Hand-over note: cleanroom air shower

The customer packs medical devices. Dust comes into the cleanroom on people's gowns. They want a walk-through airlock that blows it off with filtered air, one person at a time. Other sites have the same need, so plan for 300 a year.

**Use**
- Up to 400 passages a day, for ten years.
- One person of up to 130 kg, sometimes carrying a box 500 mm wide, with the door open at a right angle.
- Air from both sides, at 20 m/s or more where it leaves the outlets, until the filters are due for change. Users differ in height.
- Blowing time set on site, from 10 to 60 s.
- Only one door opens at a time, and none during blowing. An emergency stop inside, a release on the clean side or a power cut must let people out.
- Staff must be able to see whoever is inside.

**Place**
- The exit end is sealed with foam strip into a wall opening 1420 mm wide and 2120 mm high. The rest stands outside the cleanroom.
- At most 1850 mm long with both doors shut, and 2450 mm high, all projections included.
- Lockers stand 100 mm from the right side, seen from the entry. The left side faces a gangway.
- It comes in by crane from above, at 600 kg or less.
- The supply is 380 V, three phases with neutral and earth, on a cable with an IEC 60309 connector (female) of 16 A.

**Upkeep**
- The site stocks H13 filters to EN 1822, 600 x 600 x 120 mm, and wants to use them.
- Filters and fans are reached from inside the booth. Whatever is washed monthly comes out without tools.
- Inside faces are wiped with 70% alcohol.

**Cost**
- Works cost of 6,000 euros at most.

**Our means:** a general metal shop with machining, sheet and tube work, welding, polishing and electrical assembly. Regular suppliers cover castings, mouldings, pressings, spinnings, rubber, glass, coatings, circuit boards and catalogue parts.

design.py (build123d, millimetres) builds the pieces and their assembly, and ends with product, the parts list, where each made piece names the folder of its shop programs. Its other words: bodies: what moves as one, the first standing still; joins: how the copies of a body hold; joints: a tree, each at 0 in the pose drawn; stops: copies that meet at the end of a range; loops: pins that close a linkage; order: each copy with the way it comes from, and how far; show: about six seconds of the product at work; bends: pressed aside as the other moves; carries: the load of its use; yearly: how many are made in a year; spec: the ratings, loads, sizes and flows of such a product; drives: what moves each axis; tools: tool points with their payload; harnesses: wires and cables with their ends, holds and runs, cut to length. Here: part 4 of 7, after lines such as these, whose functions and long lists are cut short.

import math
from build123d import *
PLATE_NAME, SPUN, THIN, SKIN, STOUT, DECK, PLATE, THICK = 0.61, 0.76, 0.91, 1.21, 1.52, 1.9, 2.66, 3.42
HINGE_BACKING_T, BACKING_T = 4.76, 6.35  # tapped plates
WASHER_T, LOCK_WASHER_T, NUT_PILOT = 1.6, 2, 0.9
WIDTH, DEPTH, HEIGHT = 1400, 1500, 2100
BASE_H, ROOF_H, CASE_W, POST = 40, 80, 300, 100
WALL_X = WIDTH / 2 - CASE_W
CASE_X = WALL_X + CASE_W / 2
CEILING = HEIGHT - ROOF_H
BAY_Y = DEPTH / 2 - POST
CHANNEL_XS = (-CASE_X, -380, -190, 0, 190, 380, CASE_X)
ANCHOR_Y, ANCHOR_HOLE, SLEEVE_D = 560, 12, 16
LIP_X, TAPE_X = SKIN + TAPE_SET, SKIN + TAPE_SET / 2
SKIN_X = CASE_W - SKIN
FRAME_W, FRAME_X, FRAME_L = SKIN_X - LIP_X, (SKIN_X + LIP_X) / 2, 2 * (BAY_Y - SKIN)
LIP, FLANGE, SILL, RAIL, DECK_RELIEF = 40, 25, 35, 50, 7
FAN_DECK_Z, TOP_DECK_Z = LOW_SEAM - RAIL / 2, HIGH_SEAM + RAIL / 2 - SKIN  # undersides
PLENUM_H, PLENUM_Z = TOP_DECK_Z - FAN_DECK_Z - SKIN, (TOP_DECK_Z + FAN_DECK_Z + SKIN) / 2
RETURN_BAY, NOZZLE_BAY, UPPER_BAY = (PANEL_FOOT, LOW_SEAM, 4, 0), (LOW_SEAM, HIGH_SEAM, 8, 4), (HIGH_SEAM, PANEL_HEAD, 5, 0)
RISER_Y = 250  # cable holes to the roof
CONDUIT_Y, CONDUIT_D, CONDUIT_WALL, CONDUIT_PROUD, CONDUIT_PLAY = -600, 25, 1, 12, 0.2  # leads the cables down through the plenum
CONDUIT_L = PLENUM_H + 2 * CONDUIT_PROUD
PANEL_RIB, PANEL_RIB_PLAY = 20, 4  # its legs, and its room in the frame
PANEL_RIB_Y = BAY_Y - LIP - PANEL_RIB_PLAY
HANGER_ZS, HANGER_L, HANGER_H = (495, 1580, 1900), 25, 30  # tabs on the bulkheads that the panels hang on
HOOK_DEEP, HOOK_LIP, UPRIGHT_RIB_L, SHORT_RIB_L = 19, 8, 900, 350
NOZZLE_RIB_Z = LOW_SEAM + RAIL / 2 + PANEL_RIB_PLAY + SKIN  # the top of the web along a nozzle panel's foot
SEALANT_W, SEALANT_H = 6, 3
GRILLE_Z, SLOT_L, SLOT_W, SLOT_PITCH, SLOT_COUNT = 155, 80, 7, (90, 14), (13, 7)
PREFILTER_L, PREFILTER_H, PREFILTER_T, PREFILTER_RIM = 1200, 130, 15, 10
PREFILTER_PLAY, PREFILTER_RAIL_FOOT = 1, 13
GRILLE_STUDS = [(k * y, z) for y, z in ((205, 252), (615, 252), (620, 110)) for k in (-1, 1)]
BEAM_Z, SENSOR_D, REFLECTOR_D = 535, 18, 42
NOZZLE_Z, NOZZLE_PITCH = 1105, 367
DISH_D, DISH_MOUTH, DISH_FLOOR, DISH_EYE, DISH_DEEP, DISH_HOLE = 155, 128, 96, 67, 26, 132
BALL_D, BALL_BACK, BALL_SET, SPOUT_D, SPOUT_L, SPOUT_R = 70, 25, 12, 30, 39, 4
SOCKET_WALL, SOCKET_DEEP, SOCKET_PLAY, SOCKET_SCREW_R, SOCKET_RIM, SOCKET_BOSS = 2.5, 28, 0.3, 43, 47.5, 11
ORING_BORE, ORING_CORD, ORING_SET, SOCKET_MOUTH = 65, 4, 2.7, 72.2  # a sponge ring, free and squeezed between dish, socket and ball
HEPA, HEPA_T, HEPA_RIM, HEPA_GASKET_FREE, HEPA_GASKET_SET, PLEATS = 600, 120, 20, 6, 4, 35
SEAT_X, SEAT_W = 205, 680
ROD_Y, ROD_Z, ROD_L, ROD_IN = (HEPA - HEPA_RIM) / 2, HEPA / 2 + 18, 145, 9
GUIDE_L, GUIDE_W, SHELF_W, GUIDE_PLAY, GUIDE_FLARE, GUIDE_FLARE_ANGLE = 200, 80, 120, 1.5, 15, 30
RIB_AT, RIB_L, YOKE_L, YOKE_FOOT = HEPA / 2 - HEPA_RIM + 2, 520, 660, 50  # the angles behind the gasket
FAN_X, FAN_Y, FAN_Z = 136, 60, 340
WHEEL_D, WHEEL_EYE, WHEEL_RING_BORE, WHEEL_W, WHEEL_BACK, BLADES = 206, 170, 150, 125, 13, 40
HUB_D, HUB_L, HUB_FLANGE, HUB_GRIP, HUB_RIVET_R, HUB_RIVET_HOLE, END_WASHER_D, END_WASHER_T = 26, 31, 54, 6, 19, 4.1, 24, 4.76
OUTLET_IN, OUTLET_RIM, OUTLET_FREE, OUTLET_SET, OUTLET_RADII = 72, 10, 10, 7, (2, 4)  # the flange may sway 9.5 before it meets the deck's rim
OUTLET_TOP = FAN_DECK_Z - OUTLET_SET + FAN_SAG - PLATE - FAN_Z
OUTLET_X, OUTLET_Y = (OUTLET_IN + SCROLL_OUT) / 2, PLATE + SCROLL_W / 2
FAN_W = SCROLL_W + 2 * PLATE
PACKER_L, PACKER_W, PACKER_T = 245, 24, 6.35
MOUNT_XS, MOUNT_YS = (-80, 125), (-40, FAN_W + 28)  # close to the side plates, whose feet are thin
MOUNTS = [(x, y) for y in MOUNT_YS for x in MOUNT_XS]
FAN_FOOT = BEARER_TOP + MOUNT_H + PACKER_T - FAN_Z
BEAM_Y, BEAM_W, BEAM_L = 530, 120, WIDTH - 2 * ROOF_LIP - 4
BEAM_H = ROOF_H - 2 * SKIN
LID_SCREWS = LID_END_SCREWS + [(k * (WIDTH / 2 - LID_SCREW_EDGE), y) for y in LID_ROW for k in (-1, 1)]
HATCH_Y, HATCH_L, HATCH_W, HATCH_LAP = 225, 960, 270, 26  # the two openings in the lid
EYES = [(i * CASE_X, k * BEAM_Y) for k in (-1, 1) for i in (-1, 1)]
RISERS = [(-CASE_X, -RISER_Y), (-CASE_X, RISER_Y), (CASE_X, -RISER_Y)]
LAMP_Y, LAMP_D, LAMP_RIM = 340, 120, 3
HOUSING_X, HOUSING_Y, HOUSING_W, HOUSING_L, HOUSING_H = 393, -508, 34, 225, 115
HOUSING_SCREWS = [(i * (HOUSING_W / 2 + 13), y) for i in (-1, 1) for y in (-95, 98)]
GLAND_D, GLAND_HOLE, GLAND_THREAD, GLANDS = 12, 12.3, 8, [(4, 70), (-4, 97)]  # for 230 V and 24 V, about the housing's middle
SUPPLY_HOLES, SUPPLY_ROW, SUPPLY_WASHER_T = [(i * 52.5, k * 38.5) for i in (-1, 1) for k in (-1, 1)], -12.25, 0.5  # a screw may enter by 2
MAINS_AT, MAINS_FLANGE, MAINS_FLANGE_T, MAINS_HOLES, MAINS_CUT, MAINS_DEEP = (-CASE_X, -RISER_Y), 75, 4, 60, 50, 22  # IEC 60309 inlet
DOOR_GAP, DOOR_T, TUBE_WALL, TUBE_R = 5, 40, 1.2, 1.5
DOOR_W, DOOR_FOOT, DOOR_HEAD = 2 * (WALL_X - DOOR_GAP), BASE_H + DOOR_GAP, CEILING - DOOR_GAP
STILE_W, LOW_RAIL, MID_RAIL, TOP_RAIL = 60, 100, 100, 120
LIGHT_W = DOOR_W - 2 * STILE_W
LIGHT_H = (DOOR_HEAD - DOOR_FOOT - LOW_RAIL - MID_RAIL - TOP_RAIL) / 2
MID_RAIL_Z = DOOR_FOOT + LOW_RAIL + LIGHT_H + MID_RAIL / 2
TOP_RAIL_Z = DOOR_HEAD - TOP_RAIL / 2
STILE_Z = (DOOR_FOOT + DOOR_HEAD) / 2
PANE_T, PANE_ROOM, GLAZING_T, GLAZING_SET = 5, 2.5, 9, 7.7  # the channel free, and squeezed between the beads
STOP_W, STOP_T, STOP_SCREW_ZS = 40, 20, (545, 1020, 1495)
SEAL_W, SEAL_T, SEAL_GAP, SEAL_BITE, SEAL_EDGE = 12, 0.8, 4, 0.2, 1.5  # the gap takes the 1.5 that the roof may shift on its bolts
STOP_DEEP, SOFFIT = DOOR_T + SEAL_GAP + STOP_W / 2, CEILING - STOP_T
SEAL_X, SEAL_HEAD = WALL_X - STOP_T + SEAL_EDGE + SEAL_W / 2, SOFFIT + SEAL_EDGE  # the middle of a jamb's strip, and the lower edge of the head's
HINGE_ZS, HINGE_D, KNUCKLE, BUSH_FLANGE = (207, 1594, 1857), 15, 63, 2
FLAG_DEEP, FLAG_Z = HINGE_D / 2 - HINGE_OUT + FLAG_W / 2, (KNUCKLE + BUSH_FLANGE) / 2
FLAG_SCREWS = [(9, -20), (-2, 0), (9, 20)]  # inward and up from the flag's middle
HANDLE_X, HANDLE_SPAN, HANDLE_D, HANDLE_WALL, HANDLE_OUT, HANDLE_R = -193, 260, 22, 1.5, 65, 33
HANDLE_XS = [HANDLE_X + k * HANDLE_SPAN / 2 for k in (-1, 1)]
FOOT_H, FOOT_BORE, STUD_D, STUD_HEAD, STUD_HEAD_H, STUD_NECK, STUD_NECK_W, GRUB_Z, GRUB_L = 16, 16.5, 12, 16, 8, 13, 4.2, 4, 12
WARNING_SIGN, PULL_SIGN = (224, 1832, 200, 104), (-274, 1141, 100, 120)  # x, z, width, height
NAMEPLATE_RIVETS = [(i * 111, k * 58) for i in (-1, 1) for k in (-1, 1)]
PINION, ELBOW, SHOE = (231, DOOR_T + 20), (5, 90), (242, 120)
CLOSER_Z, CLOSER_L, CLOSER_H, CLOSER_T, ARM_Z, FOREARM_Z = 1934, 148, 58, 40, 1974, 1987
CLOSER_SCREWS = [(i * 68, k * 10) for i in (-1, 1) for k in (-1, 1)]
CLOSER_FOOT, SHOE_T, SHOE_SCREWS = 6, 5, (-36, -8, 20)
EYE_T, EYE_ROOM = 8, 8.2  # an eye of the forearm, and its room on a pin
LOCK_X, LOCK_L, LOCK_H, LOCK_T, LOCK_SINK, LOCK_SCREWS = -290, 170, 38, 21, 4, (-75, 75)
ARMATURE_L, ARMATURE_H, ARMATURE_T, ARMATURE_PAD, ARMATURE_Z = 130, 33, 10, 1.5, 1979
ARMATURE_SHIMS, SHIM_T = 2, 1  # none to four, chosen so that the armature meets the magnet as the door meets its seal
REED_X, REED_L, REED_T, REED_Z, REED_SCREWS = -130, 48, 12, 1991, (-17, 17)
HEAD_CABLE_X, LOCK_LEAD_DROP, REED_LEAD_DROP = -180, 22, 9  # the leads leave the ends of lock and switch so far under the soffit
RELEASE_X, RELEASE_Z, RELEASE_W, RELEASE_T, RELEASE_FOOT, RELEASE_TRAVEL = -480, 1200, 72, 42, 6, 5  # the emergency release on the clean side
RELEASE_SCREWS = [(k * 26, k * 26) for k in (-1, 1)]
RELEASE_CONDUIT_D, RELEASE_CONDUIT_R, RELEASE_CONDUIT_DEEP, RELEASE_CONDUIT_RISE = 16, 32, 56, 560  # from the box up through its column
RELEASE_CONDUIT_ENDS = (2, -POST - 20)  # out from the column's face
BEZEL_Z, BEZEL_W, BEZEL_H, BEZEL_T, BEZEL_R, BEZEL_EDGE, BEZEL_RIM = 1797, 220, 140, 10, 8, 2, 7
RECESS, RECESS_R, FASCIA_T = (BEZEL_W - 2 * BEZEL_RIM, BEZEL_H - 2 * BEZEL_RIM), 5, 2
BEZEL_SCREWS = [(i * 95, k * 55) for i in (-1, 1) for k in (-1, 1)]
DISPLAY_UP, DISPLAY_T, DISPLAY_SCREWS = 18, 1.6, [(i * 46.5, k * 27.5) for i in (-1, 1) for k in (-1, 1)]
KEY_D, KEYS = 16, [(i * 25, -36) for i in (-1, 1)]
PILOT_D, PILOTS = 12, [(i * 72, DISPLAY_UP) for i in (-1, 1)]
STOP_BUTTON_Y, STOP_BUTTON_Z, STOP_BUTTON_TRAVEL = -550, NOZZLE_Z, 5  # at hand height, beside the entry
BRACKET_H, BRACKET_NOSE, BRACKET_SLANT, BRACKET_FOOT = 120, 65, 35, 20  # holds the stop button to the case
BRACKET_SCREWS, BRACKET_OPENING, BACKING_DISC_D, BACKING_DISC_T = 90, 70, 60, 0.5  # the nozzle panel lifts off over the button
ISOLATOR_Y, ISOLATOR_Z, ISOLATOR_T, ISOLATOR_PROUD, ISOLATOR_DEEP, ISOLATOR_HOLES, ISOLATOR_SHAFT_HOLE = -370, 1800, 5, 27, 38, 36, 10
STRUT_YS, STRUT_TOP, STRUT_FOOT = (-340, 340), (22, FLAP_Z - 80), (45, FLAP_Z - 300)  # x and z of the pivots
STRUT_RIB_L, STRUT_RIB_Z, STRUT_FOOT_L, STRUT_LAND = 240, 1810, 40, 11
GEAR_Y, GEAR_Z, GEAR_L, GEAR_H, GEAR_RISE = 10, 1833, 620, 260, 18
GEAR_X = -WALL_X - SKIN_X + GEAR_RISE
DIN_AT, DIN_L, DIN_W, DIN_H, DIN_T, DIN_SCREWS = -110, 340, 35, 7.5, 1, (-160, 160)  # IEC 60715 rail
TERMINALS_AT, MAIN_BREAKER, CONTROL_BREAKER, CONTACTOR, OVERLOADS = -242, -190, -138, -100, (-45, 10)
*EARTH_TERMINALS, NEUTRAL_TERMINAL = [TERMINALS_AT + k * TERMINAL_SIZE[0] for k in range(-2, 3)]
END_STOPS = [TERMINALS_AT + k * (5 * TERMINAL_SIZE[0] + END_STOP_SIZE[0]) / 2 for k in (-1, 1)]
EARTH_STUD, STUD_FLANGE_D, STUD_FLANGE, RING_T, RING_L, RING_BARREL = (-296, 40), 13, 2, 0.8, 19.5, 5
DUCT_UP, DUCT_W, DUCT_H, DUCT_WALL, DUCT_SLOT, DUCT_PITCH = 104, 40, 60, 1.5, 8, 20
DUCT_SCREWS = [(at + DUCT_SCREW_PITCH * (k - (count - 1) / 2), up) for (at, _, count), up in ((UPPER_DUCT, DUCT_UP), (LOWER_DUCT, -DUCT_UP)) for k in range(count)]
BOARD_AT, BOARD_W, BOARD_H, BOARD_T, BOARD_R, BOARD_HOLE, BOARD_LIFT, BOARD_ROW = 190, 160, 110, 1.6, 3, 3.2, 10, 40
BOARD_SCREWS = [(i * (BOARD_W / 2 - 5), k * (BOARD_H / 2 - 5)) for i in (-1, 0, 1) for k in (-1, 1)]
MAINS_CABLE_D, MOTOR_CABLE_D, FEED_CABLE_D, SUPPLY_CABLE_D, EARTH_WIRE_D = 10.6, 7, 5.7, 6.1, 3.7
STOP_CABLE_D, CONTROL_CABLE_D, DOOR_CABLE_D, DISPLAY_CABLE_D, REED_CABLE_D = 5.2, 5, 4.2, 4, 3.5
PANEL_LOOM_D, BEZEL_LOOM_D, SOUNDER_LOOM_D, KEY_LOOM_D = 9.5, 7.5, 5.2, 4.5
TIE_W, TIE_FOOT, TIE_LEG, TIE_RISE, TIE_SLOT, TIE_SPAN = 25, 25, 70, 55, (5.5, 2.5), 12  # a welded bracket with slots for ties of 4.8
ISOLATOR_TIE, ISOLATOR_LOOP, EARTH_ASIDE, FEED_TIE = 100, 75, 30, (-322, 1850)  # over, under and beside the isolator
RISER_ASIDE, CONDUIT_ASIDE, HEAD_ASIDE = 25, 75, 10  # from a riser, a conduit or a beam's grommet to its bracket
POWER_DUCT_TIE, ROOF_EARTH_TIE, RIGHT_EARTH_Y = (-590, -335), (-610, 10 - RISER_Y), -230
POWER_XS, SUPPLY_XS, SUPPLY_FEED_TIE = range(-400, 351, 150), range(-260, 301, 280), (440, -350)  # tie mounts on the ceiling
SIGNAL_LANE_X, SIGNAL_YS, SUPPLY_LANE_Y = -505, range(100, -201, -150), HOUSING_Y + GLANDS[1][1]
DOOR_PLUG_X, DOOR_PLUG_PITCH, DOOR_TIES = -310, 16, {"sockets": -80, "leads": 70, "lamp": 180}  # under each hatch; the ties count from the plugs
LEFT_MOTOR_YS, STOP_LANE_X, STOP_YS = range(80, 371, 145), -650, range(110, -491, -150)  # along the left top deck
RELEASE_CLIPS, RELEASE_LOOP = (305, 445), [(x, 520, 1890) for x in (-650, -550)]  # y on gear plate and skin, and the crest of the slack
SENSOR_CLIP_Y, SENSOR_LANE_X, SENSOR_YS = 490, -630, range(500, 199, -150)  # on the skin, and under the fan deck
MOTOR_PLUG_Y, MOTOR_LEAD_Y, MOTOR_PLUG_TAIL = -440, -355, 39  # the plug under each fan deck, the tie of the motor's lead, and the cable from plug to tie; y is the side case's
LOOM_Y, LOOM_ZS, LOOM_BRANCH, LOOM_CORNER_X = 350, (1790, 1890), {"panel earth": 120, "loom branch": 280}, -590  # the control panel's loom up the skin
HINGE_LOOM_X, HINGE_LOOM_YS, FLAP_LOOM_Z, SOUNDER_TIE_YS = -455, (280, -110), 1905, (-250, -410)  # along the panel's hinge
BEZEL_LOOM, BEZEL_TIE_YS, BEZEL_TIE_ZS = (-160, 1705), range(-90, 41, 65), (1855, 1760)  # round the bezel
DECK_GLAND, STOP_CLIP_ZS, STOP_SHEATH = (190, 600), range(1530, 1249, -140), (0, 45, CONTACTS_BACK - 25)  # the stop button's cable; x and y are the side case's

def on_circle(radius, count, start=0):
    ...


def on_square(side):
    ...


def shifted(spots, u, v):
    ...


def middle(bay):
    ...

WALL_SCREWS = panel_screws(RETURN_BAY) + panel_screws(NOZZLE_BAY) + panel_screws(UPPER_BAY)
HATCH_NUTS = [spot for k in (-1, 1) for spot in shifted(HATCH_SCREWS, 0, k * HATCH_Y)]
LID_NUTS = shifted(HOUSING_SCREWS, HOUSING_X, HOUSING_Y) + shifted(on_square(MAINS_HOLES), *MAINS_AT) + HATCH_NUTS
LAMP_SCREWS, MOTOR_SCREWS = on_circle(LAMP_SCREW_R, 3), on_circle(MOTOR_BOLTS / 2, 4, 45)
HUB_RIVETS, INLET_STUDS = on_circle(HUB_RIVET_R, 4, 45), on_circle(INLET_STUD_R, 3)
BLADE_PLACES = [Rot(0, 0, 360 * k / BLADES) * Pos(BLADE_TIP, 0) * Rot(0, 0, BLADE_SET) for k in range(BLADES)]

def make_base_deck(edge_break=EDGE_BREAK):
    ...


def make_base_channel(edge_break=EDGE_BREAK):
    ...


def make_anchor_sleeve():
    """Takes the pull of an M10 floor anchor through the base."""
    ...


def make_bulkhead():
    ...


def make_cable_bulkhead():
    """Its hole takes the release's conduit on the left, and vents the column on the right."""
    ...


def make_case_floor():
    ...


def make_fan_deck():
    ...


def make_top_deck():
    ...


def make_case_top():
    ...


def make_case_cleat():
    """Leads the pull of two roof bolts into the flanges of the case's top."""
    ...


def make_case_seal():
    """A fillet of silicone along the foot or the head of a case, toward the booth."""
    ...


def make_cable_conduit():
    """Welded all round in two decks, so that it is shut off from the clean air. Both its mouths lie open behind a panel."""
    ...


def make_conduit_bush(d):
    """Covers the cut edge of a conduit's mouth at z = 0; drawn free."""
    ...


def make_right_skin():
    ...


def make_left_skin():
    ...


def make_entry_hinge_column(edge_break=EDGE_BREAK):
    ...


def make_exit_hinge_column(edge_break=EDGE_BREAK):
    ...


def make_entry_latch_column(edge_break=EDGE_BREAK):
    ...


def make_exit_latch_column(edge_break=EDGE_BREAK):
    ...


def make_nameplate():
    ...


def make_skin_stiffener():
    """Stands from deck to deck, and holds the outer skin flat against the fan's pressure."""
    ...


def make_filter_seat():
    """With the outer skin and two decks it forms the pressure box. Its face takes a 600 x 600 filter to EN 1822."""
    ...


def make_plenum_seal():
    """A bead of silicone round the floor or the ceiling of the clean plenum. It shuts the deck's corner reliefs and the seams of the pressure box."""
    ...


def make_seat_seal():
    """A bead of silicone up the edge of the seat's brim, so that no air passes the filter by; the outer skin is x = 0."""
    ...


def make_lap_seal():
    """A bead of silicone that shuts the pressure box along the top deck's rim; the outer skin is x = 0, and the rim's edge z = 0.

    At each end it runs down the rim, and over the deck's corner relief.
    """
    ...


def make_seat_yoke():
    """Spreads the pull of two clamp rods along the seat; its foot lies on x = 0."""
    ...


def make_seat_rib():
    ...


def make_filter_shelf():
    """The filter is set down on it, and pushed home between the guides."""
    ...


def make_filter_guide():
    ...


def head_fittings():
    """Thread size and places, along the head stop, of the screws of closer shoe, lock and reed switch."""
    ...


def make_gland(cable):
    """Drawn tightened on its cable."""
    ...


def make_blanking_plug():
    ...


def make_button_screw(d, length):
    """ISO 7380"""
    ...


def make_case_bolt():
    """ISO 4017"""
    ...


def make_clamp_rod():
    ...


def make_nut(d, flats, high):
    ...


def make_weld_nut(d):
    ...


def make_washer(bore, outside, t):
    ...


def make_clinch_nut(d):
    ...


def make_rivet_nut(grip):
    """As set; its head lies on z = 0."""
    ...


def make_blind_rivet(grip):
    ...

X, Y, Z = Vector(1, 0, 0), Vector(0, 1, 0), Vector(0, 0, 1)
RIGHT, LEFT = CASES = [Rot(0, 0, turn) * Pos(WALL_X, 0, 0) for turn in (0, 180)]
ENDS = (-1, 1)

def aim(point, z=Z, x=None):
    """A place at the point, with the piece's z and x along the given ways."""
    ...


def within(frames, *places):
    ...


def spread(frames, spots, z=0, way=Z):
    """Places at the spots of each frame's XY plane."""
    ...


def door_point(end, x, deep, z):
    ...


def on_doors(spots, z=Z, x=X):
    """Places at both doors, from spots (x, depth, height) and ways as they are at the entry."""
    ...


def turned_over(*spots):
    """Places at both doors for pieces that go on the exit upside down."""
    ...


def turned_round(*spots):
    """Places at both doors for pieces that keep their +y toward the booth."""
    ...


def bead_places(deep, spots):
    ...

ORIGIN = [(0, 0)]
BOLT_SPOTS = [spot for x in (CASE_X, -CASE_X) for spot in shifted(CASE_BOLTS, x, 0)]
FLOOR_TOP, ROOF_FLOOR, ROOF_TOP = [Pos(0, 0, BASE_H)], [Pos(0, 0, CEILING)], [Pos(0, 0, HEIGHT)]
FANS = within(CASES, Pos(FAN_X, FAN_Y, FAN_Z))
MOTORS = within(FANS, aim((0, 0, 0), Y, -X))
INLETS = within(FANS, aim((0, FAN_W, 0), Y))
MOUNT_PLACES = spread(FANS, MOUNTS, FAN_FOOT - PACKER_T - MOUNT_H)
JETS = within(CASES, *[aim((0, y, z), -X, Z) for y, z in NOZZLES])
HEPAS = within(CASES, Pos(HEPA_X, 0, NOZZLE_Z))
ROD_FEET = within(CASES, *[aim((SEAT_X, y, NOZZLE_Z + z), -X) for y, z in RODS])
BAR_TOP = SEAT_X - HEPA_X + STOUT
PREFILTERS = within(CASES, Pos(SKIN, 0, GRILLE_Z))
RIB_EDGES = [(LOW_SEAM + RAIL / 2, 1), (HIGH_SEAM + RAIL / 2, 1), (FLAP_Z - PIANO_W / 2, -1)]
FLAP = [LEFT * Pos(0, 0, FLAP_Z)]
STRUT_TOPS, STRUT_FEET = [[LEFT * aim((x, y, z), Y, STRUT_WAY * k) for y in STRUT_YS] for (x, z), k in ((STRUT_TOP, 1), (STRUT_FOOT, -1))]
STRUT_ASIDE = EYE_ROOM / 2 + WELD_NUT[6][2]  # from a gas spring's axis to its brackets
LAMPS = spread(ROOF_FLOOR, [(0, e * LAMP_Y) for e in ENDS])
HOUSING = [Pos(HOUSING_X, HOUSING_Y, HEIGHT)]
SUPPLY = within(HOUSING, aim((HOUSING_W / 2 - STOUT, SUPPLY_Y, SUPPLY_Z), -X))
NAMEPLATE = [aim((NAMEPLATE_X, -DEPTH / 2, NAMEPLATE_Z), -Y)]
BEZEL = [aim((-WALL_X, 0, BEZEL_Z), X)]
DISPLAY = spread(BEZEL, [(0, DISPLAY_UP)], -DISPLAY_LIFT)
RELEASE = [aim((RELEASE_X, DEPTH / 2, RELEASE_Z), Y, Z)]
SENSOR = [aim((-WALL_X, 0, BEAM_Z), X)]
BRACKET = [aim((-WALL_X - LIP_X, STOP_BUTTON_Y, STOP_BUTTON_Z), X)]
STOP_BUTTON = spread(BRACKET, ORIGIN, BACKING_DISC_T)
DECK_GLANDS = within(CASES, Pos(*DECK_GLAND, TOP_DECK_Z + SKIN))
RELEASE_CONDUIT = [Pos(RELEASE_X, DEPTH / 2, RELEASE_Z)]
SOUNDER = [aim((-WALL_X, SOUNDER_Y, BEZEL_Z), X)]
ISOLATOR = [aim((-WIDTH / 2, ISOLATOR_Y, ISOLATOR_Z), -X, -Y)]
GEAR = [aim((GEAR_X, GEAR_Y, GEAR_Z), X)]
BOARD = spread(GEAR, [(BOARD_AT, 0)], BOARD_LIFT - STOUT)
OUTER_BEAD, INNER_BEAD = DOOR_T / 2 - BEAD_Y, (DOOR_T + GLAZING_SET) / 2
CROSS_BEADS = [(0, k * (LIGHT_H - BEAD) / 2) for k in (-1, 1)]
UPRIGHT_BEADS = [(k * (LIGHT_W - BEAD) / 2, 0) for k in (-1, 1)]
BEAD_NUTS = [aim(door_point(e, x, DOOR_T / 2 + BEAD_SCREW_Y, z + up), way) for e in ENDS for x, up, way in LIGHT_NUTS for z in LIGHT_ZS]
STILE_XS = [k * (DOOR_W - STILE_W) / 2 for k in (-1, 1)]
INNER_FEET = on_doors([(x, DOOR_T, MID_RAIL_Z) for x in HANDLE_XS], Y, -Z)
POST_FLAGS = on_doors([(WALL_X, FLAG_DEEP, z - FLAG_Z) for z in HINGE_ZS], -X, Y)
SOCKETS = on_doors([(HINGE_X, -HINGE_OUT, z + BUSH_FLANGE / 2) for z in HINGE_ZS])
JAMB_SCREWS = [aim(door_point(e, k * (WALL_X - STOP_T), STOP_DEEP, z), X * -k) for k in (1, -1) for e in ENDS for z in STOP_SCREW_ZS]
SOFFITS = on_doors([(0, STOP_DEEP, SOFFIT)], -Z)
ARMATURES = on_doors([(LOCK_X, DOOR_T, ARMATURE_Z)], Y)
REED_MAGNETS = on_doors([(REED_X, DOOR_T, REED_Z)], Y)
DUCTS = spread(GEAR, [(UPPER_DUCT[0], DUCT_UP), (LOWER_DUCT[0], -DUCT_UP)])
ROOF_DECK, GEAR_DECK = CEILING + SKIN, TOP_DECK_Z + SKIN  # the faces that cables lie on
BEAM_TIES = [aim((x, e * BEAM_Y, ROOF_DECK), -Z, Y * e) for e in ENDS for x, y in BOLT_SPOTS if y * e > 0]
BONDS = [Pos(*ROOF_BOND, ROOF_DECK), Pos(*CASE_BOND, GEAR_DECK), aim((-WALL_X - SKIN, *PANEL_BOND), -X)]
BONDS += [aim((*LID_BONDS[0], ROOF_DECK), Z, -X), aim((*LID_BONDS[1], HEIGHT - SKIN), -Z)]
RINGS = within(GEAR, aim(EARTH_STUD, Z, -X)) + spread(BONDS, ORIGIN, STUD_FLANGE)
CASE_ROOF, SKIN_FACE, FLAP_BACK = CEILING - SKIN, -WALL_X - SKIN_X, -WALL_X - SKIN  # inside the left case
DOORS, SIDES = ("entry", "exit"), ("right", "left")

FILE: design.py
MAINS_WAY = Vector(SKIN_FACE + TIE_RISE - MAINS_AT[0], ISOLATOR_Y - MAINS_AT[1])  # from the inlet's riser to above the isolator
# What holds the cables, each with the piece that carries it. A bracket's foot points along its x; a mount or a clip takes its cable along its x
TIE_BRACKETS = {
    "mains riser": ("Case top-2", aim(Vector(*MAINS_AT, CASE_ROOF) + MAINS_WAY / 2 + Z.cross(MAINS_WAY.normalized()) * -MAINS_CABLE_D / 2, -Z, -Z.cross(MAINS_WAY))),
    "over isolator": ("Left skin-1", aim((SKIN_FACE, ISOLATOR_Y - MAINS_CABLE_D / 2, ISOLATOR_Z + ISOLATOR_TIE), X, -Y)),
    "power duct": ("Top deck-2", aim((*POWER_DUCT_TIE, GEAR_DECK), Z, -Y)),
    "power riser": ("Case top-2", aim((RISER_ASIDE - CASE_X, -RISER_Y, CASE_ROOF), -Z, X)),
    "right riser": ("Case top-1", aim((CASE_X, -RISER_Y - RISER_ASIDE, CASE_ROOF), -Z, -Y)),
    "signal riser": ("Case top-2", aim((-CASE_X - RISER_ASIDE, RISER_Y, CASE_ROOF), -Z, -X)),
    **{
        f"{side} {name}": (f"{deck}-{k + 1}", case * aim((FRAME_X + MOTOR_CABLE_D / 2, y, z), way))
        for k, (side, case) in enumerate(zip(SIDES, CASES))
        for name, deck, y, z, way in (
            ("conduit", "Top deck", CONDUIT_Y + CONDUIT_ASIDE, GEAR_DECK, Z),
            ("motor socket", "Fan deck", CONDUIT_Y + CONDUIT_ASIDE, FAN_DECK_Z, -Z),
            ("motor lead", "Fan deck", MOTOR_LEAD_Y, FAN_DECK_Z, -Z),
        )
    },
    "sensor conduit": ("Top deck-2", aim((-WALL_X - FRAME_X - CONDUIT_ASIDE, CONTROL_CABLE_D / 2 - CONDUIT_Y, GEAR_DECK), Z, Y)),
    **{f"sensor {n}": ("Fan deck-2", aim((SENSOR_LANE_X - CONTROL_CABLE_D / 2, y, FAN_DECK_Z), -Z, -X)) for n, y in enumerate(SENSOR_YS, 1)},
    "loom corner": ("Case top-2", aim((LOOM_CORNER_X, LOOM_Y + PANEL_LOOM_D / 2, CASE_ROOF), -Z, Y)),
    "hinge case": ("Case top-2", aim((HINGE_LOOM_X, HINGE_LOOM_YS[0], CASE_ROOF), -Z, -X)),
    "hinge panel": ("Control panel-1", aim((FLAP_BACK, HINGE_LOOM_YS[1], FLAP_LOOM_Z), -X, -Z)),
    **{f"{door} head": (f"Roof beam-{k + 1}", aim((HEAD_CABLE_X + HEAD_ASIDE, e * (BEAM_Y + BEAM_W / 2), ROOF_DECK + BEAM_H / 2), Y * e, X)) for k, (door, e) in enumerate(zip(DOORS, ENDS))},
}
TIE_MOUNTS = {
    **{f"power {n}": ("Roof pan-1", Pos(x, -RISER_Y, ROOF_DECK)) for n, x in enumerate(POWER_XS, 1)},
    "supply feed": ("Roof pan-1", aim((*SUPPLY_FEED_TIE, ROOF_DECK), Z, -Y)),
    **{f"signal {n}": ("Roof pan-1", aim((SIGNAL_LANE_X, y, ROOF_DECK), Z, -Y)) for n, y in enumerate(SIGNAL_YS, 1)},
    **{f"{door} {name}": ("Roof pan-1", Pos(DOOR_PLUG_X + aside, e * LAMP_Y, ROOF_DECK)) for door, e in zip(DOORS, ENDS) for name, aside in DOOR_TIES.items()},
    **{f"supply {n}": ("Roof pan-1", Pos(x, SUPPLY_LANE_Y, ROOF_DECK)) for n, x in enumerate(SUPPLY_XS, 1)},
    "roof earth": ("Case top-2", aim((*ROOF_EARTH_TIE, CASE_ROOF), -Z)),
    "right earth": ("Top deck-1", aim((CASE_X, RIGHT_EARTH_Y, GEAR_DECK), Z, Y)),
    **{f"left motor {n}": ("Top deck-2", aim((-CASE_X, y, GEAR_DECK), Z, Y)) for n, y in enumerate(LEFT_MOTOR_YS, 1)},
    "breaker feed": ("Left skin-1", aim((SKIN_FACE, *FEED_TIE), X, Z)),
    **{f"loom {n}": ("Left skin-1", aim((SKIN_FACE, LOOM_Y, z), X, Z)) for n, z in enumerate(LOOM_ZS, 1)},
    **{name: ("Gear plate-1", GEAR[0] * Pos(across, DUCT_UP, 0)) for name, across in LOOM_BRANCH.items()},
    **{f"bezel side {n}": ("Control panel-1", aim((FLAP_BACK, BEZEL_LOOM[0], z), -X, -Z)) for n, z in enumerate(BEZEL_TIE_ZS, 1)},
    **{f"bezel foot {n}": ("Control panel-1", aim((FLAP_BACK, y, BEZEL_LOOM[1]), -X, Y)) for n, y in enumerate(BEZEL_TIE_YS, 1)},
    **{f"sounder {n}": ("Control panel-1", aim((FLAP_BACK, y, FLAP_LOOM_Z), -X, -Y)) for n, y in enumerate(SOUNDER_TIE_YS, 1)},
}
CLIPS = {
    **{f"stop deck {n}": ("Top deck-2", aim((STOP_LANE_X, y, GEAR_DECK), Z, -Y)) for n, y in enumerate(STOP_YS, 1)},
    **{f"stop wall {n}": ("Bulkhead-2", LEFT * aim((DECK_GLAND[0], FRAME_L / 2, z), -Y, -Z)) for n, z in enumerate(STOP_CLIP_ZS, 1)},
    "release 1": ("Gear plate-1", aim((GEAR_X, RELEASE_CLIPS[0], GEAR_Z), X, Y)),
    "release 2": ("Left skin-1", aim((SKIN_FACE, RELEASE_CLIPS[1], GEAR_Z), X, Y)),
    "sensor skin": ("Left skin-1", aim((SKIN_FACE, SENSOR_CLIP_Y, GEAR_Z - DUCT_UP), X, Y)),
}
HOLDERS = {"Tie bracket": TIE_BRACKETS, "Tie mount": TIE_MOUNTS, "Cable clip": CLIPS}

AT = {
    "Base deck": [Pos(0, 0, BASE_H - DECK)],
    "Base channel": [aim((x, 0, BASE_H - DECK), -Z) for x in CHANNEL_XS],
    "Anchor sleeve": [Pos(i * CASE_X, k * ANCHOR_Y, STOUT) for i in (-1, 1) for k in (-1, 1)],
    "Case weld nut": spread(FLOOR_TOP, BOLT_SPOTS, -DECK, -Z) + spread(BEAM_TIES, [(ANCHOR_Y - BEAM_Y, 0)], -THICK, -Z),
    "Bulkhead": within(CASES, Pos(FRAME_X, BAY_Y, BASE_H)),
    "Cable bulkhead": within(CASES, Pos(FRAME_X, -BAY_Y, BASE_H)),
    "Case floor": within(CASES, Pos(FRAME_X, 0, BASE_H)),
    "Fan deck": within(CASES, Pos(FRAME_X, 0, FAN_DECK_Z)),
    "Top deck": within(CASES, Pos(FRAME_X, 0, TOP_DECK_Z)),
    "Case top": within(CASES, Pos(FRAME_X, 0, CEILING - SKIN)),
    "Case cleat": within(CASES, *[Pos(FRAME_X, k * ANCHOR_Y, CEILING - SKIN) for k in (-1, 1)]),
    "Case seal": within(CASES, aim((LIP_X, 0, BASE_H)), aim((LIP_X, 0, CEILING), -Z)),
    "Right skin": [RIGHT * Pos(SKIN_X, 0, BASE_H)],
    "Left skin": [LEFT * Pos(SKIN_X, 0, BASE_H)],
    "Entry hinge column": [Pos(CASE_X, -DEPTH / 2, BASE_H)],
    "Exit hinge column": [Pos(CASE_X, DEPTH / 2, BASE_H)],
    "Entry latch column": [Pos(-CASE_X, -DEPTH / 2, BASE_H)],
    "Exit latch column": [Pos(-CASE_X, DEPTH / 2, BASE_H)],
    "Skin stiffener": within(CASES, aim((SKIN_X, 0, PLENUM_Z), -X, Z)),
    "Panel rivet nut": within(CASES, *[aim((LIP_X, y, z), -X) for y, z in WALL_SCREWS]),
    "Panel screw": within(CASES, *[aim((0, y, z), -X) for y, z in WALL_SCREWS]),
    "Case washer": spread(FLOOR_TOP, BOLT_SPOTS, SKIN) + spread(ROOF_FLOOR, BOLT_SPOTS, -SKIN - THICK, -Z),
    "Case bolt": spread(FLOOR_TOP, BOLT_SPOTS, SKIN + WASHER_T) + spread(ROOF_FLOOR, BOLT_SPOTS, -SKIN - THICK - WASHER_T, -Z),
    "Cable conduit": within(CASES, Pos(FRAME_X, CONDUIT_Y, PLENUM_Z - CONDUIT_L / 2)),
    "Conduit bush": within(CASES, *[aim((FRAME_X, CONDUIT_Y, PLENUM_Z + k * CONDUIT_L / 2), Z * k) for k in (-1, 1)]),
    "Blanking plug": DECK_GLANDS[:1],
    "Deck gland": DECK_GLANDS[1:],
    "Deck gland nut": spread(DECK_GLANDS, ORIGIN, -SKIN, -Z),
    "Nameplate": NAMEPLATE,
    "Nameplate rivet": spread(NAMEPLATE, NAMEPLATE_RIVETS, PLATE_NAME),
    "Filter seat": within(CASES, Pos(SEAT_X, 0, NOZZLE_Z)),
    "Seat rib": within(CASES, *[aim((SEAT_X + STOUT, k * RIB_AT, NOZZLE_Z), Y * k) for k in (-1, 1)]),
    "Seat yoke": within(CASES, *[aim((SEAT_X + STOUT, 0, NOZZLE_Z + k * RIB_AT), Z * k) for k in (-1, 1)]),
    "Plenum seal": within(CASES, Pos(0, 0, FAN_DECK_Z + SKIN), Pos(0, 0, TOP_DECK_Z - SEALANT_H)),
    "Seat seal": within(CASES, *[aim((SKIN_X, k * (SEAT_W / 2 + FLANGE), PLENUM_Z), Z * k) for k in (-1, 1)]),
    "Lap seal": within(CASES, Pos(SKIN_X, 0, TOP_DECK_Z + FLANGE)),
    "Filter shelf": within(CASES, Pos(SEAT_X, 0, NOZZLE_Z - HEPA / 2)),
    "Filter guide": within(CASES, *[Pos(SEAT_X, 0, NOZZLE_Z) * Rot(turn, 0, 0) * Pos(0, 0, -HEPA / 2 - GUIDE_PLAY) for turn in (90, 180, 270)]),
    "Seat clinch nut": spread(ROD_FEET, ORIGIN, -STOUT - DECK, -Z),
    "Clamp rod": spread(ROD_FEET, ORIGIN, ROD_L - ROD_IN),
    "Rod lock nut": ROD_FEET,
    "Clamp bar": within(HEPAS, Pos(0, -ROD_Y, 0), Pos(0, ROD_Y, 0)),
    "Clamp washer": spread(ROD_FEET, ORIGIN, BAR_TOP),
    "Clamp nut": spread(ROD_FEET, ORIGIN, BAR_TOP + WASHER_T),
    "HEPA filter frame": HEPAS,
    "HEPA filter media": HEPAS,
    "HEPA filter gasket": within(CASES, Pos(SEAT_X, 0, NOZZLE_Z)),
    "Prefilter frame": PREFILTERS,
    "Prefilter media": PREFILTERS,
    "Prefilter rail": within(PREFILTERS, aim((0, 0, -PREFILTER_H / 2)), aim((0, 0, PREFILTER_H / 2 + PREFILTER_PLAY), -Z)),
    "Prefilter stop": within(PREFILTERS, *[aim((0, k * (PREFILTER_L / 2 + PREFILTER_PLAY), PREFILTER_PLAY / 2), Y * -k) for k in (-1, 1)]),
    "Return grille": within(CASES, Pos(0, 0, GRILLE_Z)),
    "Grille stud": within(CASES, *[aim((0, y, z), -X) for y, z in GRILLE_STUDS]),
    "Right return panel": [RIGHT * Pos(0, 0, middle(RETURN_BAY))],
    "Left return panel": [LEFT * Pos(0, 0, middle(RETURN_BAY))],
    "Nozzle panel": [RIGHT * Pos(0, 0, middle(NOZZLE_BAY))],
    "Left nozzle panel": [LEFT * Pos(0, 0, middle(NOZZLE_BAY))],
    "Upper panel": [RIGHT * Pos(0, 0, middle(UPPER_BAY))],
    "Control panel": [LEFT * Pos(0, 0, middle(UPPER_BAY))],
    "Hinge strip": [LEFT * Pos(0, 0, middle(UPPER_BAY))],
    "Piano hinge fixed leaf": FLAP,
    "Piano hinge swinging leaf": FLAP,
    "Hinge seal": FLAP,
    "Strut rib": [LEFT * Pos(SKIN, y - STRUT_ASIDE, STRUT_RIB_Z) for y in STRUT_YS],
    "Strut foot": [LEFT * Pos(STRUT_FOOT[0], y - STRUT_ASIDE, GEAR_DECK) for y in STRUT_YS],
    "Strut weld nut": spread(STRUT_TOPS + STRUT_FEET, ORIGIN, -STRUT_ASIDE),
    "Strut screw": spread(STRUT_TOPS + STRUT_FEET, ORIGIN, -EYE_ROOM / 2),
    "Gas spring tube": STRUT_TOPS,
    "Gas spring rod": STRUT_FEET,
    "Hanging rib": [case * Pos(SKIN, 0, z) for z in HANGER_ZS for case in CASES][:-1],  # the control panel has its hinge
    "Panel rib": within(CASES, *[aim((SKIN, 0, z + way * PANEL_RIB_PLAY), Z * way) for z, way in RIB_EDGES]),
    "Upright rib": within(CASES, *[aim((SKIN, k * PANEL_RIB_Y, NOZZLE_RIB_Z + PANEL_RIB + UPRIGHT_RIB_L / 2), Y * -k) for k in (-1, 1)])[:-1],
    "Short rib": [LEFT * aim((SKIN, PANEL_RIB_Y, STOP_BUTTON_Z + k * ((BRACKET_H + SHORT_RIB_L) / 2 + PANEL_RIB)), -Y) for k in (-1, 1)],
    "Button bracket": [LEFT * Pos(LIP_X, -STOP_BUTTON_Y, STOP_BUTTON_Z)],
    "Bracket gasket": [LEFT * Pos(TAPE_X, -STOP_BUTTON_Y, STOP_BUTTON_Z)],
    "Bracket rivet nut": spread(BRACKET, on_square(BRACKET_SCREWS)),
    "Bracket screw": spread(BRACKET, on_square(BRACKET_SCREWS), LIP_X),
    "Panel stiffener": within(CASES, *[aim((SKIN, k * NOZZLE_PITCH / 2, (NOZZLE_RIB_Z + HANGER_ZS[1]) / 2), X, Z) for k in (-1, 1)]),
    "Return panel gasket": within(CASES, Pos(TAPE_X, 0, middle(RETURN_BAY))),
    "Nozzle panel gasket": within(CASES, Pos(TAPE_X, 0, middle(NOZZLE_BAY))),
    "Upper panel gasket": within(CASES, Pos(TAPE_X, 0, middle(UPPER_BAY))),
    "Nozzle dish": JETS,
    "Nozzle ball": spread(JETS, ORIGIN, -DISH_DEEP - BALL_SET),
    "Nozzle socket": spread(JETS, ORIGIN, -DISH_DEEP),
    "Nozzle O-ring": spread(JETS, ORIGIN, -DISH_DEEP - ORING_SET / 2),

    "Nozzle screw": spread(JETS, on_circle(SOCKET_SCREW_R, 3), SPUN - DISH_DEEP),
    "Fan bearer": within(CASES, *[Pos(FAN_X + sum(MOUNT_XS) / 2, FAN_Y + y, BASE_H + SKIN) for y in MOUNT_YS]),
    "Bearer clinch nut": spread(MOUNT_PLACES, ORIGIN, -STOUT, -Z),
    "Mount stud plate": MOUNT_PLACES,
    "Mount rubber": MOUNT_PLACES,
    "Mount tapped plate": MOUNT_PLACES,
    "Fan packer": spread(FANS, [(sum(MOUNT_XS) / 2, y) for y in MOUNT_YS], FAN_FOOT - PACKER_T),
    "Mount lock washer": spread(FANS, MOUNTS, FAN_FOOT + PLATE),
    "Mount screw": spread(FANS, MOUNTS, FAN_FOOT + PLATE + LOCK_WASHER_T),
    "Motor plate": FANS,
    "Inlet plate": within(FANS, Pos(0, FAN_W, 0)),
    "Fan scroll": within(FANS, Pos(0, OUTLET_Y, 0)),
    "Outlet flange": within(FANS, Pos(OUTLET_X, OUTLET_Y, OUTLET_TOP)),
    "Outlet gasket": within(FANS, Pos(OUTLET_X, OUTLET_Y, FAN_DECK_Z - FAN_Z - OUTLET_FREE)),
    "Inlet ring": INLETS,
    "Inlet stud": spread(INLETS, INLET_STUDS, -PLATE),
    "Inlet guard": spread(INLETS, ORIGIN, THIN),
    "Inlet ring nut": spread(INLETS, INLET_STUDS, THIN + STOUT),
    "Wheel hub": MOTORS,
    "Wheel plate": spread(MOTORS, ORIGIN, WHEEL_BACK),
    "Wheel blade": within(spread(MOTORS, ORIGIN, WHEEL_BACK), *BLADE_PLACES),
    "Wheel ring": spread(MOTORS, ORIGIN, WHEEL_BACK + (WHEEL_W - SKIN) / 2),
    "Wheel shroud": spread(MOTORS, ORIGIN, WHEEL_BACK + WHEEL_W - SKIN),
    "Hub rivet": spread(MOTORS, HUB_RIVETS, WHEEL_BACK + SKIN),
    "Wheel washer": spread(MOTORS, ORIGIN, HUB_L),
    "Wheel lock washer": spread(MOTORS, ORIGIN, HUB_L + END_WASHER_T),
    "Wheel screw": spread(MOTORS, ORIGIN, HUB_L + END_WASHER_T + LOCK_WASHER_T),
    "Motor housing": MOTORS,
    "Motor cowl": MOTORS,
    "Motor shaft": MOTORS,
    "Motor lock washer": spread(MOTORS, MOTOR_SCREWS, PLATE),
    "Motor screw": spread(MOTORS, MOTOR_SCREWS, PLATE + LOCK_WASHER_T),
    "Roof pan": ROOF_FLOOR,
    "Roof side": [aim((k * WIDTH / 2, 0, ROOF_DECK), Z, X * k) for k in (1, -1)],
    "Roof beam": spread(ROOF_FLOOR, [(0, e * BEAM_Y) for e in ENDS], SKIN),
    "Beam tie": BEAM_TIES,
    "Eye cleat": within(ROOF_TOP, *[aim((*spot, -SKIN - STOUT), Z, Y) for spot in EYES]),
    "Eye weld nut": spread(ROOF_TOP, EYES, -SKIN - STOUT - THICK, -Z),
    "Eye bolt": spread(ROOF_TOP, EYES),
    "Roof lid": spread(ROOF_TOP, ORIGIN, -SKIN),
    "Lid bearer": [Pos(0, 0, ROOF_DECK)],
    "Roof hatch": spread(ROOF_TOP, [(0, e * HATCH_Y) for e in ENDS]),
    "Hatch screw": spread(ROOF_TOP, HATCH_NUTS, SKIN),
    "Lid clinch nut": spread(ROOF_TOP, LID_NUTS, -SKIN, -Z),
    "Roof clinch nut": spread(ROOF_TOP, LID_SCREWS, -2 * SKIN, -Z),
    "Lid screw": spread(ROOF_TOP, LID_SCREWS),
    "Riser grommet": spread(ROOF_FLOOR, RISERS),
    "Beam grommet": [aim((HEAD_CABLE_X, e * BEAM_Y + k * BEAM_W / 2, ROOF_DECK + BEAM_H / 2), Y * -k) for e in ENDS for k in (-1, 1)],
    "Supply gland": within(HOUSING, *[aim(spot, Z, Y) for spot in GLANDS]),
    "Gland nut": spread(HOUSING, GLANDS, -SKIN, -Z),
    "Head grommet": on_doors([(HEAD_CABLE_X, STOP_DEEP, z) for z in (SOFFIT, CEILING - TUBE_WALL)]),
    "Supply bracket": HOUSING,
    "Supply cover": within(HOUSING, aim((-HOUSING_W / 2, 0, HOUSING_H / 2), X)),
    "Housing screw": within(HOUSING, *[Pos(x, y, STOUT if x > 0 else THIN) for x, y in HOUSING_SCREWS]),
    "Power supply": SUPPLY,
    "Supply washer": spread(SUPPLY, SUPPLY_HOLES, -STOUT, -Z),
    "Supply screw": spread(SUPPLY, SUPPLY_HOLES, -STOUT - SUPPLY_WASHER_T, -Z),
    "Mains inlet": spread(ROOF_TOP, [MAINS_AT]),
    "Mains inlet screw": spread(ROOF_TOP, shifted(on_square(MAINS_HOLES), *MAINS_AT), MAINS_FLANGE_T),
    "Lamp body": LAMPS,
    "Lamp diffuser": LAMPS,
    "Lamp clinch nut": spread(LAMPS, LAMP_SCREWS, SKIN),
    "Lamp screw": spread(LAMPS, LAMP_SCREWS, -LAMP_RIM, -Z),
    "Stile": [aim(door_point(e, x, DOOR_T / 2, STILE_Z), Z * e * k, X * -k) for e in ENDS for k, x in zip((-1, 1), STILE_XS)],
    "Stile cap": on_doors([(x, DOOR_T / 2, z) for x in STILE_XS for z in (DOOR_FOOT, DOOR_HEAD - SKIN)]),
    "Bottom rail": turned_round((0, DOOR_T / 2, DOOR_FOOT + LOW_RAIL / 2)),
    "Middle rail": turned_over((0, DOOR_T / 2, MID_RAIL_Z)),
    "Entry top rail": [Pos(door_point(-1, 0, DOOR_T / 2, TOP_RAIL_Z))],
    "Exit top rail": [Pos(door_point(1, 0, DOOR_T / 2, TOP_RAIL_Z))],
    "Rail backing": on_doors([(0, DOOR_T - TUBE_WALL - BACKING_T / 2, TOP_RAIL_Z)]),
    "Cross bead": bead_places(OUTER_BEAD, CROSS_BEADS),
    "Upright bead": bead_places(OUTER_BEAD, UPRIGHT_BEADS),
    "Inner cross bead": within(bead_places(INNER_BEAD, ORIGIN), *[Rot(0, turn, 0) * Pos(0, 0, -LIGHT_H / 2) for turn in (0, 180)]),
    "Left inner bead": within(bead_places(INNER_BEAD, ORIGIN), aim((LIGHT_W / 2, 0, 0), -X, Z)),
    "Right inner bead": within(bead_places(INNER_BEAD, ORIGIN), aim((-LIGHT_W / 2, 0, 0), X, -Z)),
    "Bead nut": BEAD_NUTS,
    "Bead screw": spread(BEAD_NUTS, ORIGIN, STOUT),
    "Pane": bead_places(DOOR_T / 2, ORIGIN),
    "Glazing channel": bead_places(DOOR_T / 2, ORIGIN),
    "Warning sign": on_doors([(WARNING_SIGN[0], (DOOR_T - PANE_T) / 2, WARNING_SIGN[1])], -Y),
    "Pull sign": on_doors([(PULL_SIGN[0], (DOOR_T - PANE_T) / 2, PULL_SIGN[1])], -Y),
    "Door sweep": on_doors([(0, DOOR_T / 2, DOOR_FOOT)]),
    "Handle": on_doors([(HANDLE_X, 0, MID_RAIL_Z)], -Y) + on_doors([(HANDLE_X, DOOR_T, MID_RAIL_Z)], Y),
    "Outer handle foot": on_doors([(x, 0, MID_RAIL_Z) for x in HANDLE_XS], -Y),
    "Inner handle foot": INNER_FEET,
    "Handle stud": INNER_FEET,
    "Handle screw": spread(INNER_FEET, ORIGIN, STUD_HEAD_H),
    "Handle set screw": within(INNER_FEET, aim((STUD_NECK / 2 + GRUB_L, 0, GRUB_Z), X)),
    "Hinge pin": spread(SOCKETS, ORIGIN, -BUSH_FLANGE),
    "Hinge socket": SOCKETS,
    "Hinge bush": SOCKETS,
    "Door flag": on_doors([(DOOR_W / 2, FLAG_DEEP, z + FLAG_Z) for z in HINGE_ZS], X, Y),
    "Post flag": POST_FLAGS,
    "Hinge backing": spread(POST_FLAGS, ORIGIN, -SKIN),
    "Hinge screw": spread(POST_FLAGS, FLAG_SCREWS, THICK),
    "Jamb stop": [aim(door_point(e, k * (WALL_X - STOP_T / 2), STOP_DEEP, (SOFFIT + BASE_H) / 2), Z, X * k) for e in ENDS for k in (1, -1)],
    "Jamb sleeve": spread(JAMB_SCREWS, ORIGIN, -STOP_T),
    "Jamb clinch nut": spread(JAMB_SCREWS, ORIGIN, -STOP_T - SKIN, -Z),
    "Jamb screw": JAMB_SCREWS,
    "Head stop": on_doors([(0, STOP_DEEP, SOFFIT + STOP_T / 2)]),
    "Head backing": on_doors([(0, STOP_DEEP, SOFFIT + TUBE_WALL)]),
    "Door seal": turned_over(*[(k * SEAL_X, DOOR_T + SEAL_GAP, (BASE_H + SEAL_HEAD) / 2) for k in (1, -1)]),
    "Head seal": turned_round((0, DOOR_T + SEAL_GAP, SEAL_HEAD + SEAL_W / 2)),
    "Closer body": turned_over((*PINION, CLOSER_Z)),
    "Closer arm": on_doors([(*PINION, ARM_Z)], Z, Vector(*ELBOW) - Vector(*PINION)),
    "Closer forearm": on_doors([(*SHOE, FOREARM_Z)], Z, Vector(*ELBOW) - Vector(*SHOE)),
    "Entry closer shoe": [Pos(door_point(-1, *SHOE, SOFFIT))],
    "Exit closer shoe": [Pos(door_point(1, *SHOE, SOFFIT))],
    "Closer pivot screw": on_doors([(*SHOE, FOREARM_Z + EYE_ROOM / 2)], -Z),
    "Closer screw": on_doors([(PINION[0] + x, DOOR_T + CLOSER_FOOT, CLOSER_Z + z) for x, z in CLOSER_SCREWS], Y),
    "Shoe screw": spread(SOFFITS, head_fittings()[5], SHOE_T),
    "Lock magnet": on_doors([(LOCK_X, STOP_DEEP, SOFFIT)]),
    "Lock screw": spread(SOFFITS, head_fittings()[4], LOCK_H - LOCK_SINK),
    "Armature shim": within(ARMATURES, *[Pos(0, 0, k * SHIM_T) for k in range(ARMATURE_SHIMS)]),
    "Armature pad": spread(ARMATURES, ORIGIN, ARMATURE_SHIMS * SHIM_T),
    "Lock armature": spread(ARMATURES, ORIGIN, ARMATURE_SHIMS * SHIM_T + ARMATURE_PAD),
    "Armature screw": spread(ARMATURES, ORIGIN, ARMATURE_SHIMS * SHIM_T + ARMATURE_PAD + ARMATURE_T),
    "Reed switch": spread(SOFFITS, [(REED_X, 0)]),
    "Reed magnet": REED_MAGNETS,
    "Reed screw": spread(SOFFITS, head_fittings()[3], REED_T) + spread(REED_MAGNETS, [(x, 0) for x in REED_SCREWS], REED_T),
    "Door release box": RELEASE,
    "Door release button": spread(RELEASE, ORIGIN, RELEASE_T),
    "Door release cover": spread(RELEASE, ORIGIN, RELEASE_T),
    "Release clinch nut": spread(RELEASE, RELEASE_SCREWS, -SKIN, -Z),
    "Release screw": spread(RELEASE, RELEASE_SCREWS, RELEASE_FOOT),
    "Release conduit": RELEASE_CONDUIT,
    "Release bush": within(RELEASE_CONDUIT, aim((0, RELEASE_CONDUIT_ENDS[0], 0), Y), aim((0, RELEASE_CONDUIT_ENDS[1], RELEASE_CONDUIT_RISE), -Y)),
    "Bezel": BEZEL,
    "Bezel lock washer": spread(BEZEL, BEZEL_SCREWS, -SKIN, -Z),
    "Bezel screw": spread(BEZEL, BEZEL_SCREWS, -SKIN - LOCK_WASHER_T, -Z),
    "Fascia": spread(BEZEL, ORIGIN, BEZEL_T - FASCIA_T),
    "Display board": DISPLAY,
    "Display screen": DISPLAY,
    "Display spacer": spread(DISPLAY, DISPLAY_SCREWS),
    "Display screw": spread(DISPLAY, DISPLAY_SCREWS, -DISPLAY_T, -Z),
    "Touch key": spread(BEZEL, KEYS, BEZEL_T),
    "Touch key nut": spread(BEZEL, KEYS, 0, -Z),
    "Stop light": spread(BEZEL, PILOTS[:1], BEZEL_T),
    "Go light": spread(BEZEL, PILOTS[1:], BEZEL_T),
    "Light nut": spread(BEZEL, PILOTS, 0, -Z),
    "Sounder": SOUNDER,
    "Sounder nut": spread(SOUNDER, ORIGIN, -SKIN, -Z),
    "Beam sensor": SENSOR,
    "Sensor nut": spread(SENSOR, ORIGIN, -SKIN, -Z),
    "Reflector": [aim((WALL_X, 0, BEAM_Z), -X)],
    "Emergency stop disc": BRACKET,
    "Emergency stop body": STOP_BUTTON,
    "Emergency stop head": STOP_BUTTON,
    "Emergency stop nut": spread(BRACKET, ORIGIN, -STOUT, -Z),
    "Emergency stop contacts": STOP_BUTTON,
    "Isolator plate": ISOLATOR,
    "Isolator knob": ISOLATOR,
    "Isolator switch": spread(ISOLATOR, ORIGIN, -SKIN),
    "Isolator screw": spread(ISOLATOR, on_square(ISOLATOR_HOLES), ISOLATOR_T),
    "Gear plate": GEAR,
    "DIN rail": spread(GEAR, [(DIN_AT, 0)]),
    "Rail clinch nut": spread(GEAR, [(DIN_AT + x, 0) for x in DIN_SCREWS], -STOUT, -Z),
    "Rail lock washer": spread(GEAR, [(DIN_AT + x, 0) for x in DIN_SCREWS], DIN_T),
    "Rail screw": spread(GEAR, [(DIN_AT + x, 0) for x in DIN_SCREWS], DIN_T + LOCK_WASHER_T),
    "End stop": spread(GEAR, [(x, 0) for x in END_STOPS], DIN_H),
    "Earth terminal": spread(GEAR, [(x, 0) for x in EARTH_TERMINALS], DIN_H),
    "Neutral terminal": spread(GEAR, [(NEUTRAL_TERMINAL, 0)], DIN_H),
    "Main breaker": spread(GEAR, [(MAIN_BREAKER, 0)], DIN_H),
    "Control breaker": spread(GEAR, [(CONTROL_BREAKER, 0)], DIN_H),
    "Contactor": spread(GEAR, [(CONTACTOR, 0)], DIN_H),
    "Overload relay": spread(GEAR, [(x, 0) for x in OVERLOADS], DIN_H),
    "Earth stud": spread(GEAR, [EARTH_STUD], -STOUT),
    "Bonding stud": BONDS,
    "Earth ring terminal": RINGS,
    "Earth lock washer": spread(RINGS, ORIGIN, RING_T),
    "Earth nut": spread(RINGS, ORIGIN, RING_T + LOCK_WASHER_T),
    "Upper duct": DUCTS[:1],
    "Lower duct": DUCTS[1:],
    "Upper duct cover": spread(DUCTS[:1], ORIGIN, DUCT_H),
    "Lower duct cover": spread(DUCTS[1:], ORIGIN, DUCT_H),
    "Duct clinch nut": spread(GEAR, DUCT_SCREWS, -STOUT, -Z),
    "Duct screw": spread(GEAR, DUCT_SCREWS, DUCT_WALL),
    **{piece: [place for _, place in holders.values()] for piece, holders in HOLDERS.items()},
    "Board standoff": spread(BOARD, BOARD_SCREWS, -BOARD_LIFT),
    "Control board": BOARD,
    "Board screw": spread(BOARD, BOARD_SCREWS, BOARD_T),
}


def placed(name, piece):
    return [place * piece for place in AT[name]]


if __name__ == "__main__":
    assembly = Compound(
        children=[
            *placed("Base deck", make_base_deck()),  # Base deck
            *placed("Base channel", make_base_channel()),  # Base channel
            *placed("Anchor sleeve", make_anchor_sleeve()),  # Anchor sleeve
            *placed("Case weld nut", make_weld_nut(8)),  # Case weld nut
            *placed("Bulkhead", make_bulkhead()),  # Bulkhead
            *placed("Cable bulkhead", make_cable_bulkhead()),  # Cable bulkhead
            *placed("Case floor", make_case_floor()),  # Case floor
            *placed("Fan deck", make_fan_deck()),  # Fan deck
            *placed("Top deck", make_top_deck()),  # Top deck
            *placed("Case top", make_case_top()),  # Case top
            *placed("Case cleat", make_case_cleat()),  # Case cleat
            *placed("Case seal", make_case_seal()),  # Case seal
            *placed("Right skin", make_right_skin()),  # Right skin
            *placed("Left skin", make_left_skin()),  # Left skin
            *placed("Entry hinge column", make_entry_hinge_column()),  # Entry hinge column
            *placed("Exit hinge column", make_exit_hinge_column()),  # Exit hinge column
            *placed("Entry latch column", make_entry_latch_column()),  # Entry latch column
            *placed("Exit latch column", make_exit_latch_column()),  # Exit latch column
            *placed("Skin stiffener", make_skin_stiffener()),  # Skin stiffener
            *placed("Panel rivet nut", make_rivet_nut(SKIN)),  # Panel rivet nut
            *placed("Panel screw", make_button_screw(5, 12)),  # Panel screw
            *placed("Case washer", make_washer(8.4, 16, WASHER_T)),  # Case washer
            *placed("Case bolt", make_case_bolt()),  # Case bolt
            *placed("Cable conduit", make_cable_conduit()),  # Cable conduit
            *placed("Conduit bush", make_conduit_bush(CONDUIT_D)),  # Conduit bush
            *placed("Blanking plug", make_blanking_plug()),  # Blanking plug
            *placed("Deck gland", make_gland(STOP_CABLE_D)),  # Deck gland
            *placed("Deck gland nut", make_nut(GLAND_D, 18, 5)),  # Deck gland nut
            *placed("Nameplate", make_nameplate()),  # Nameplate
            *placed("Nameplate rivet", make_blind_rivet(PLATE_NAME + SKIN)),  # Nameplate rivet
            *placed("Filter seat", make_filter_seat()),  # Filter seat
            *placed("Seat rib", make_seat_rib()),  # Seat rib
            *placed("Seat yoke", make_seat_yoke()),  # Seat yoke
            *placed("Plenum seal", make_plenum_seal()),  # Plenum seal
            *placed("Seat seal", make_seat_seal()),  # Seat seal
            *placed("Lap seal", make_lap_seal()),  # Lap seal
            *placed("Filter shelf", make_filter_shelf()),  # Filter shelf
            *placed("Filter guide", make_filter_guide()),  # Filter guide
            *placed("Seat clinch nut", make_clinch_nut(6)),  # Seat clinch nut
            *placed("Clamp rod", make_clamp_rod()),  # Clamp rod
            *placed("Rod lock nut", make_nut(6, 10, 5.2)),  # Rod lock nut
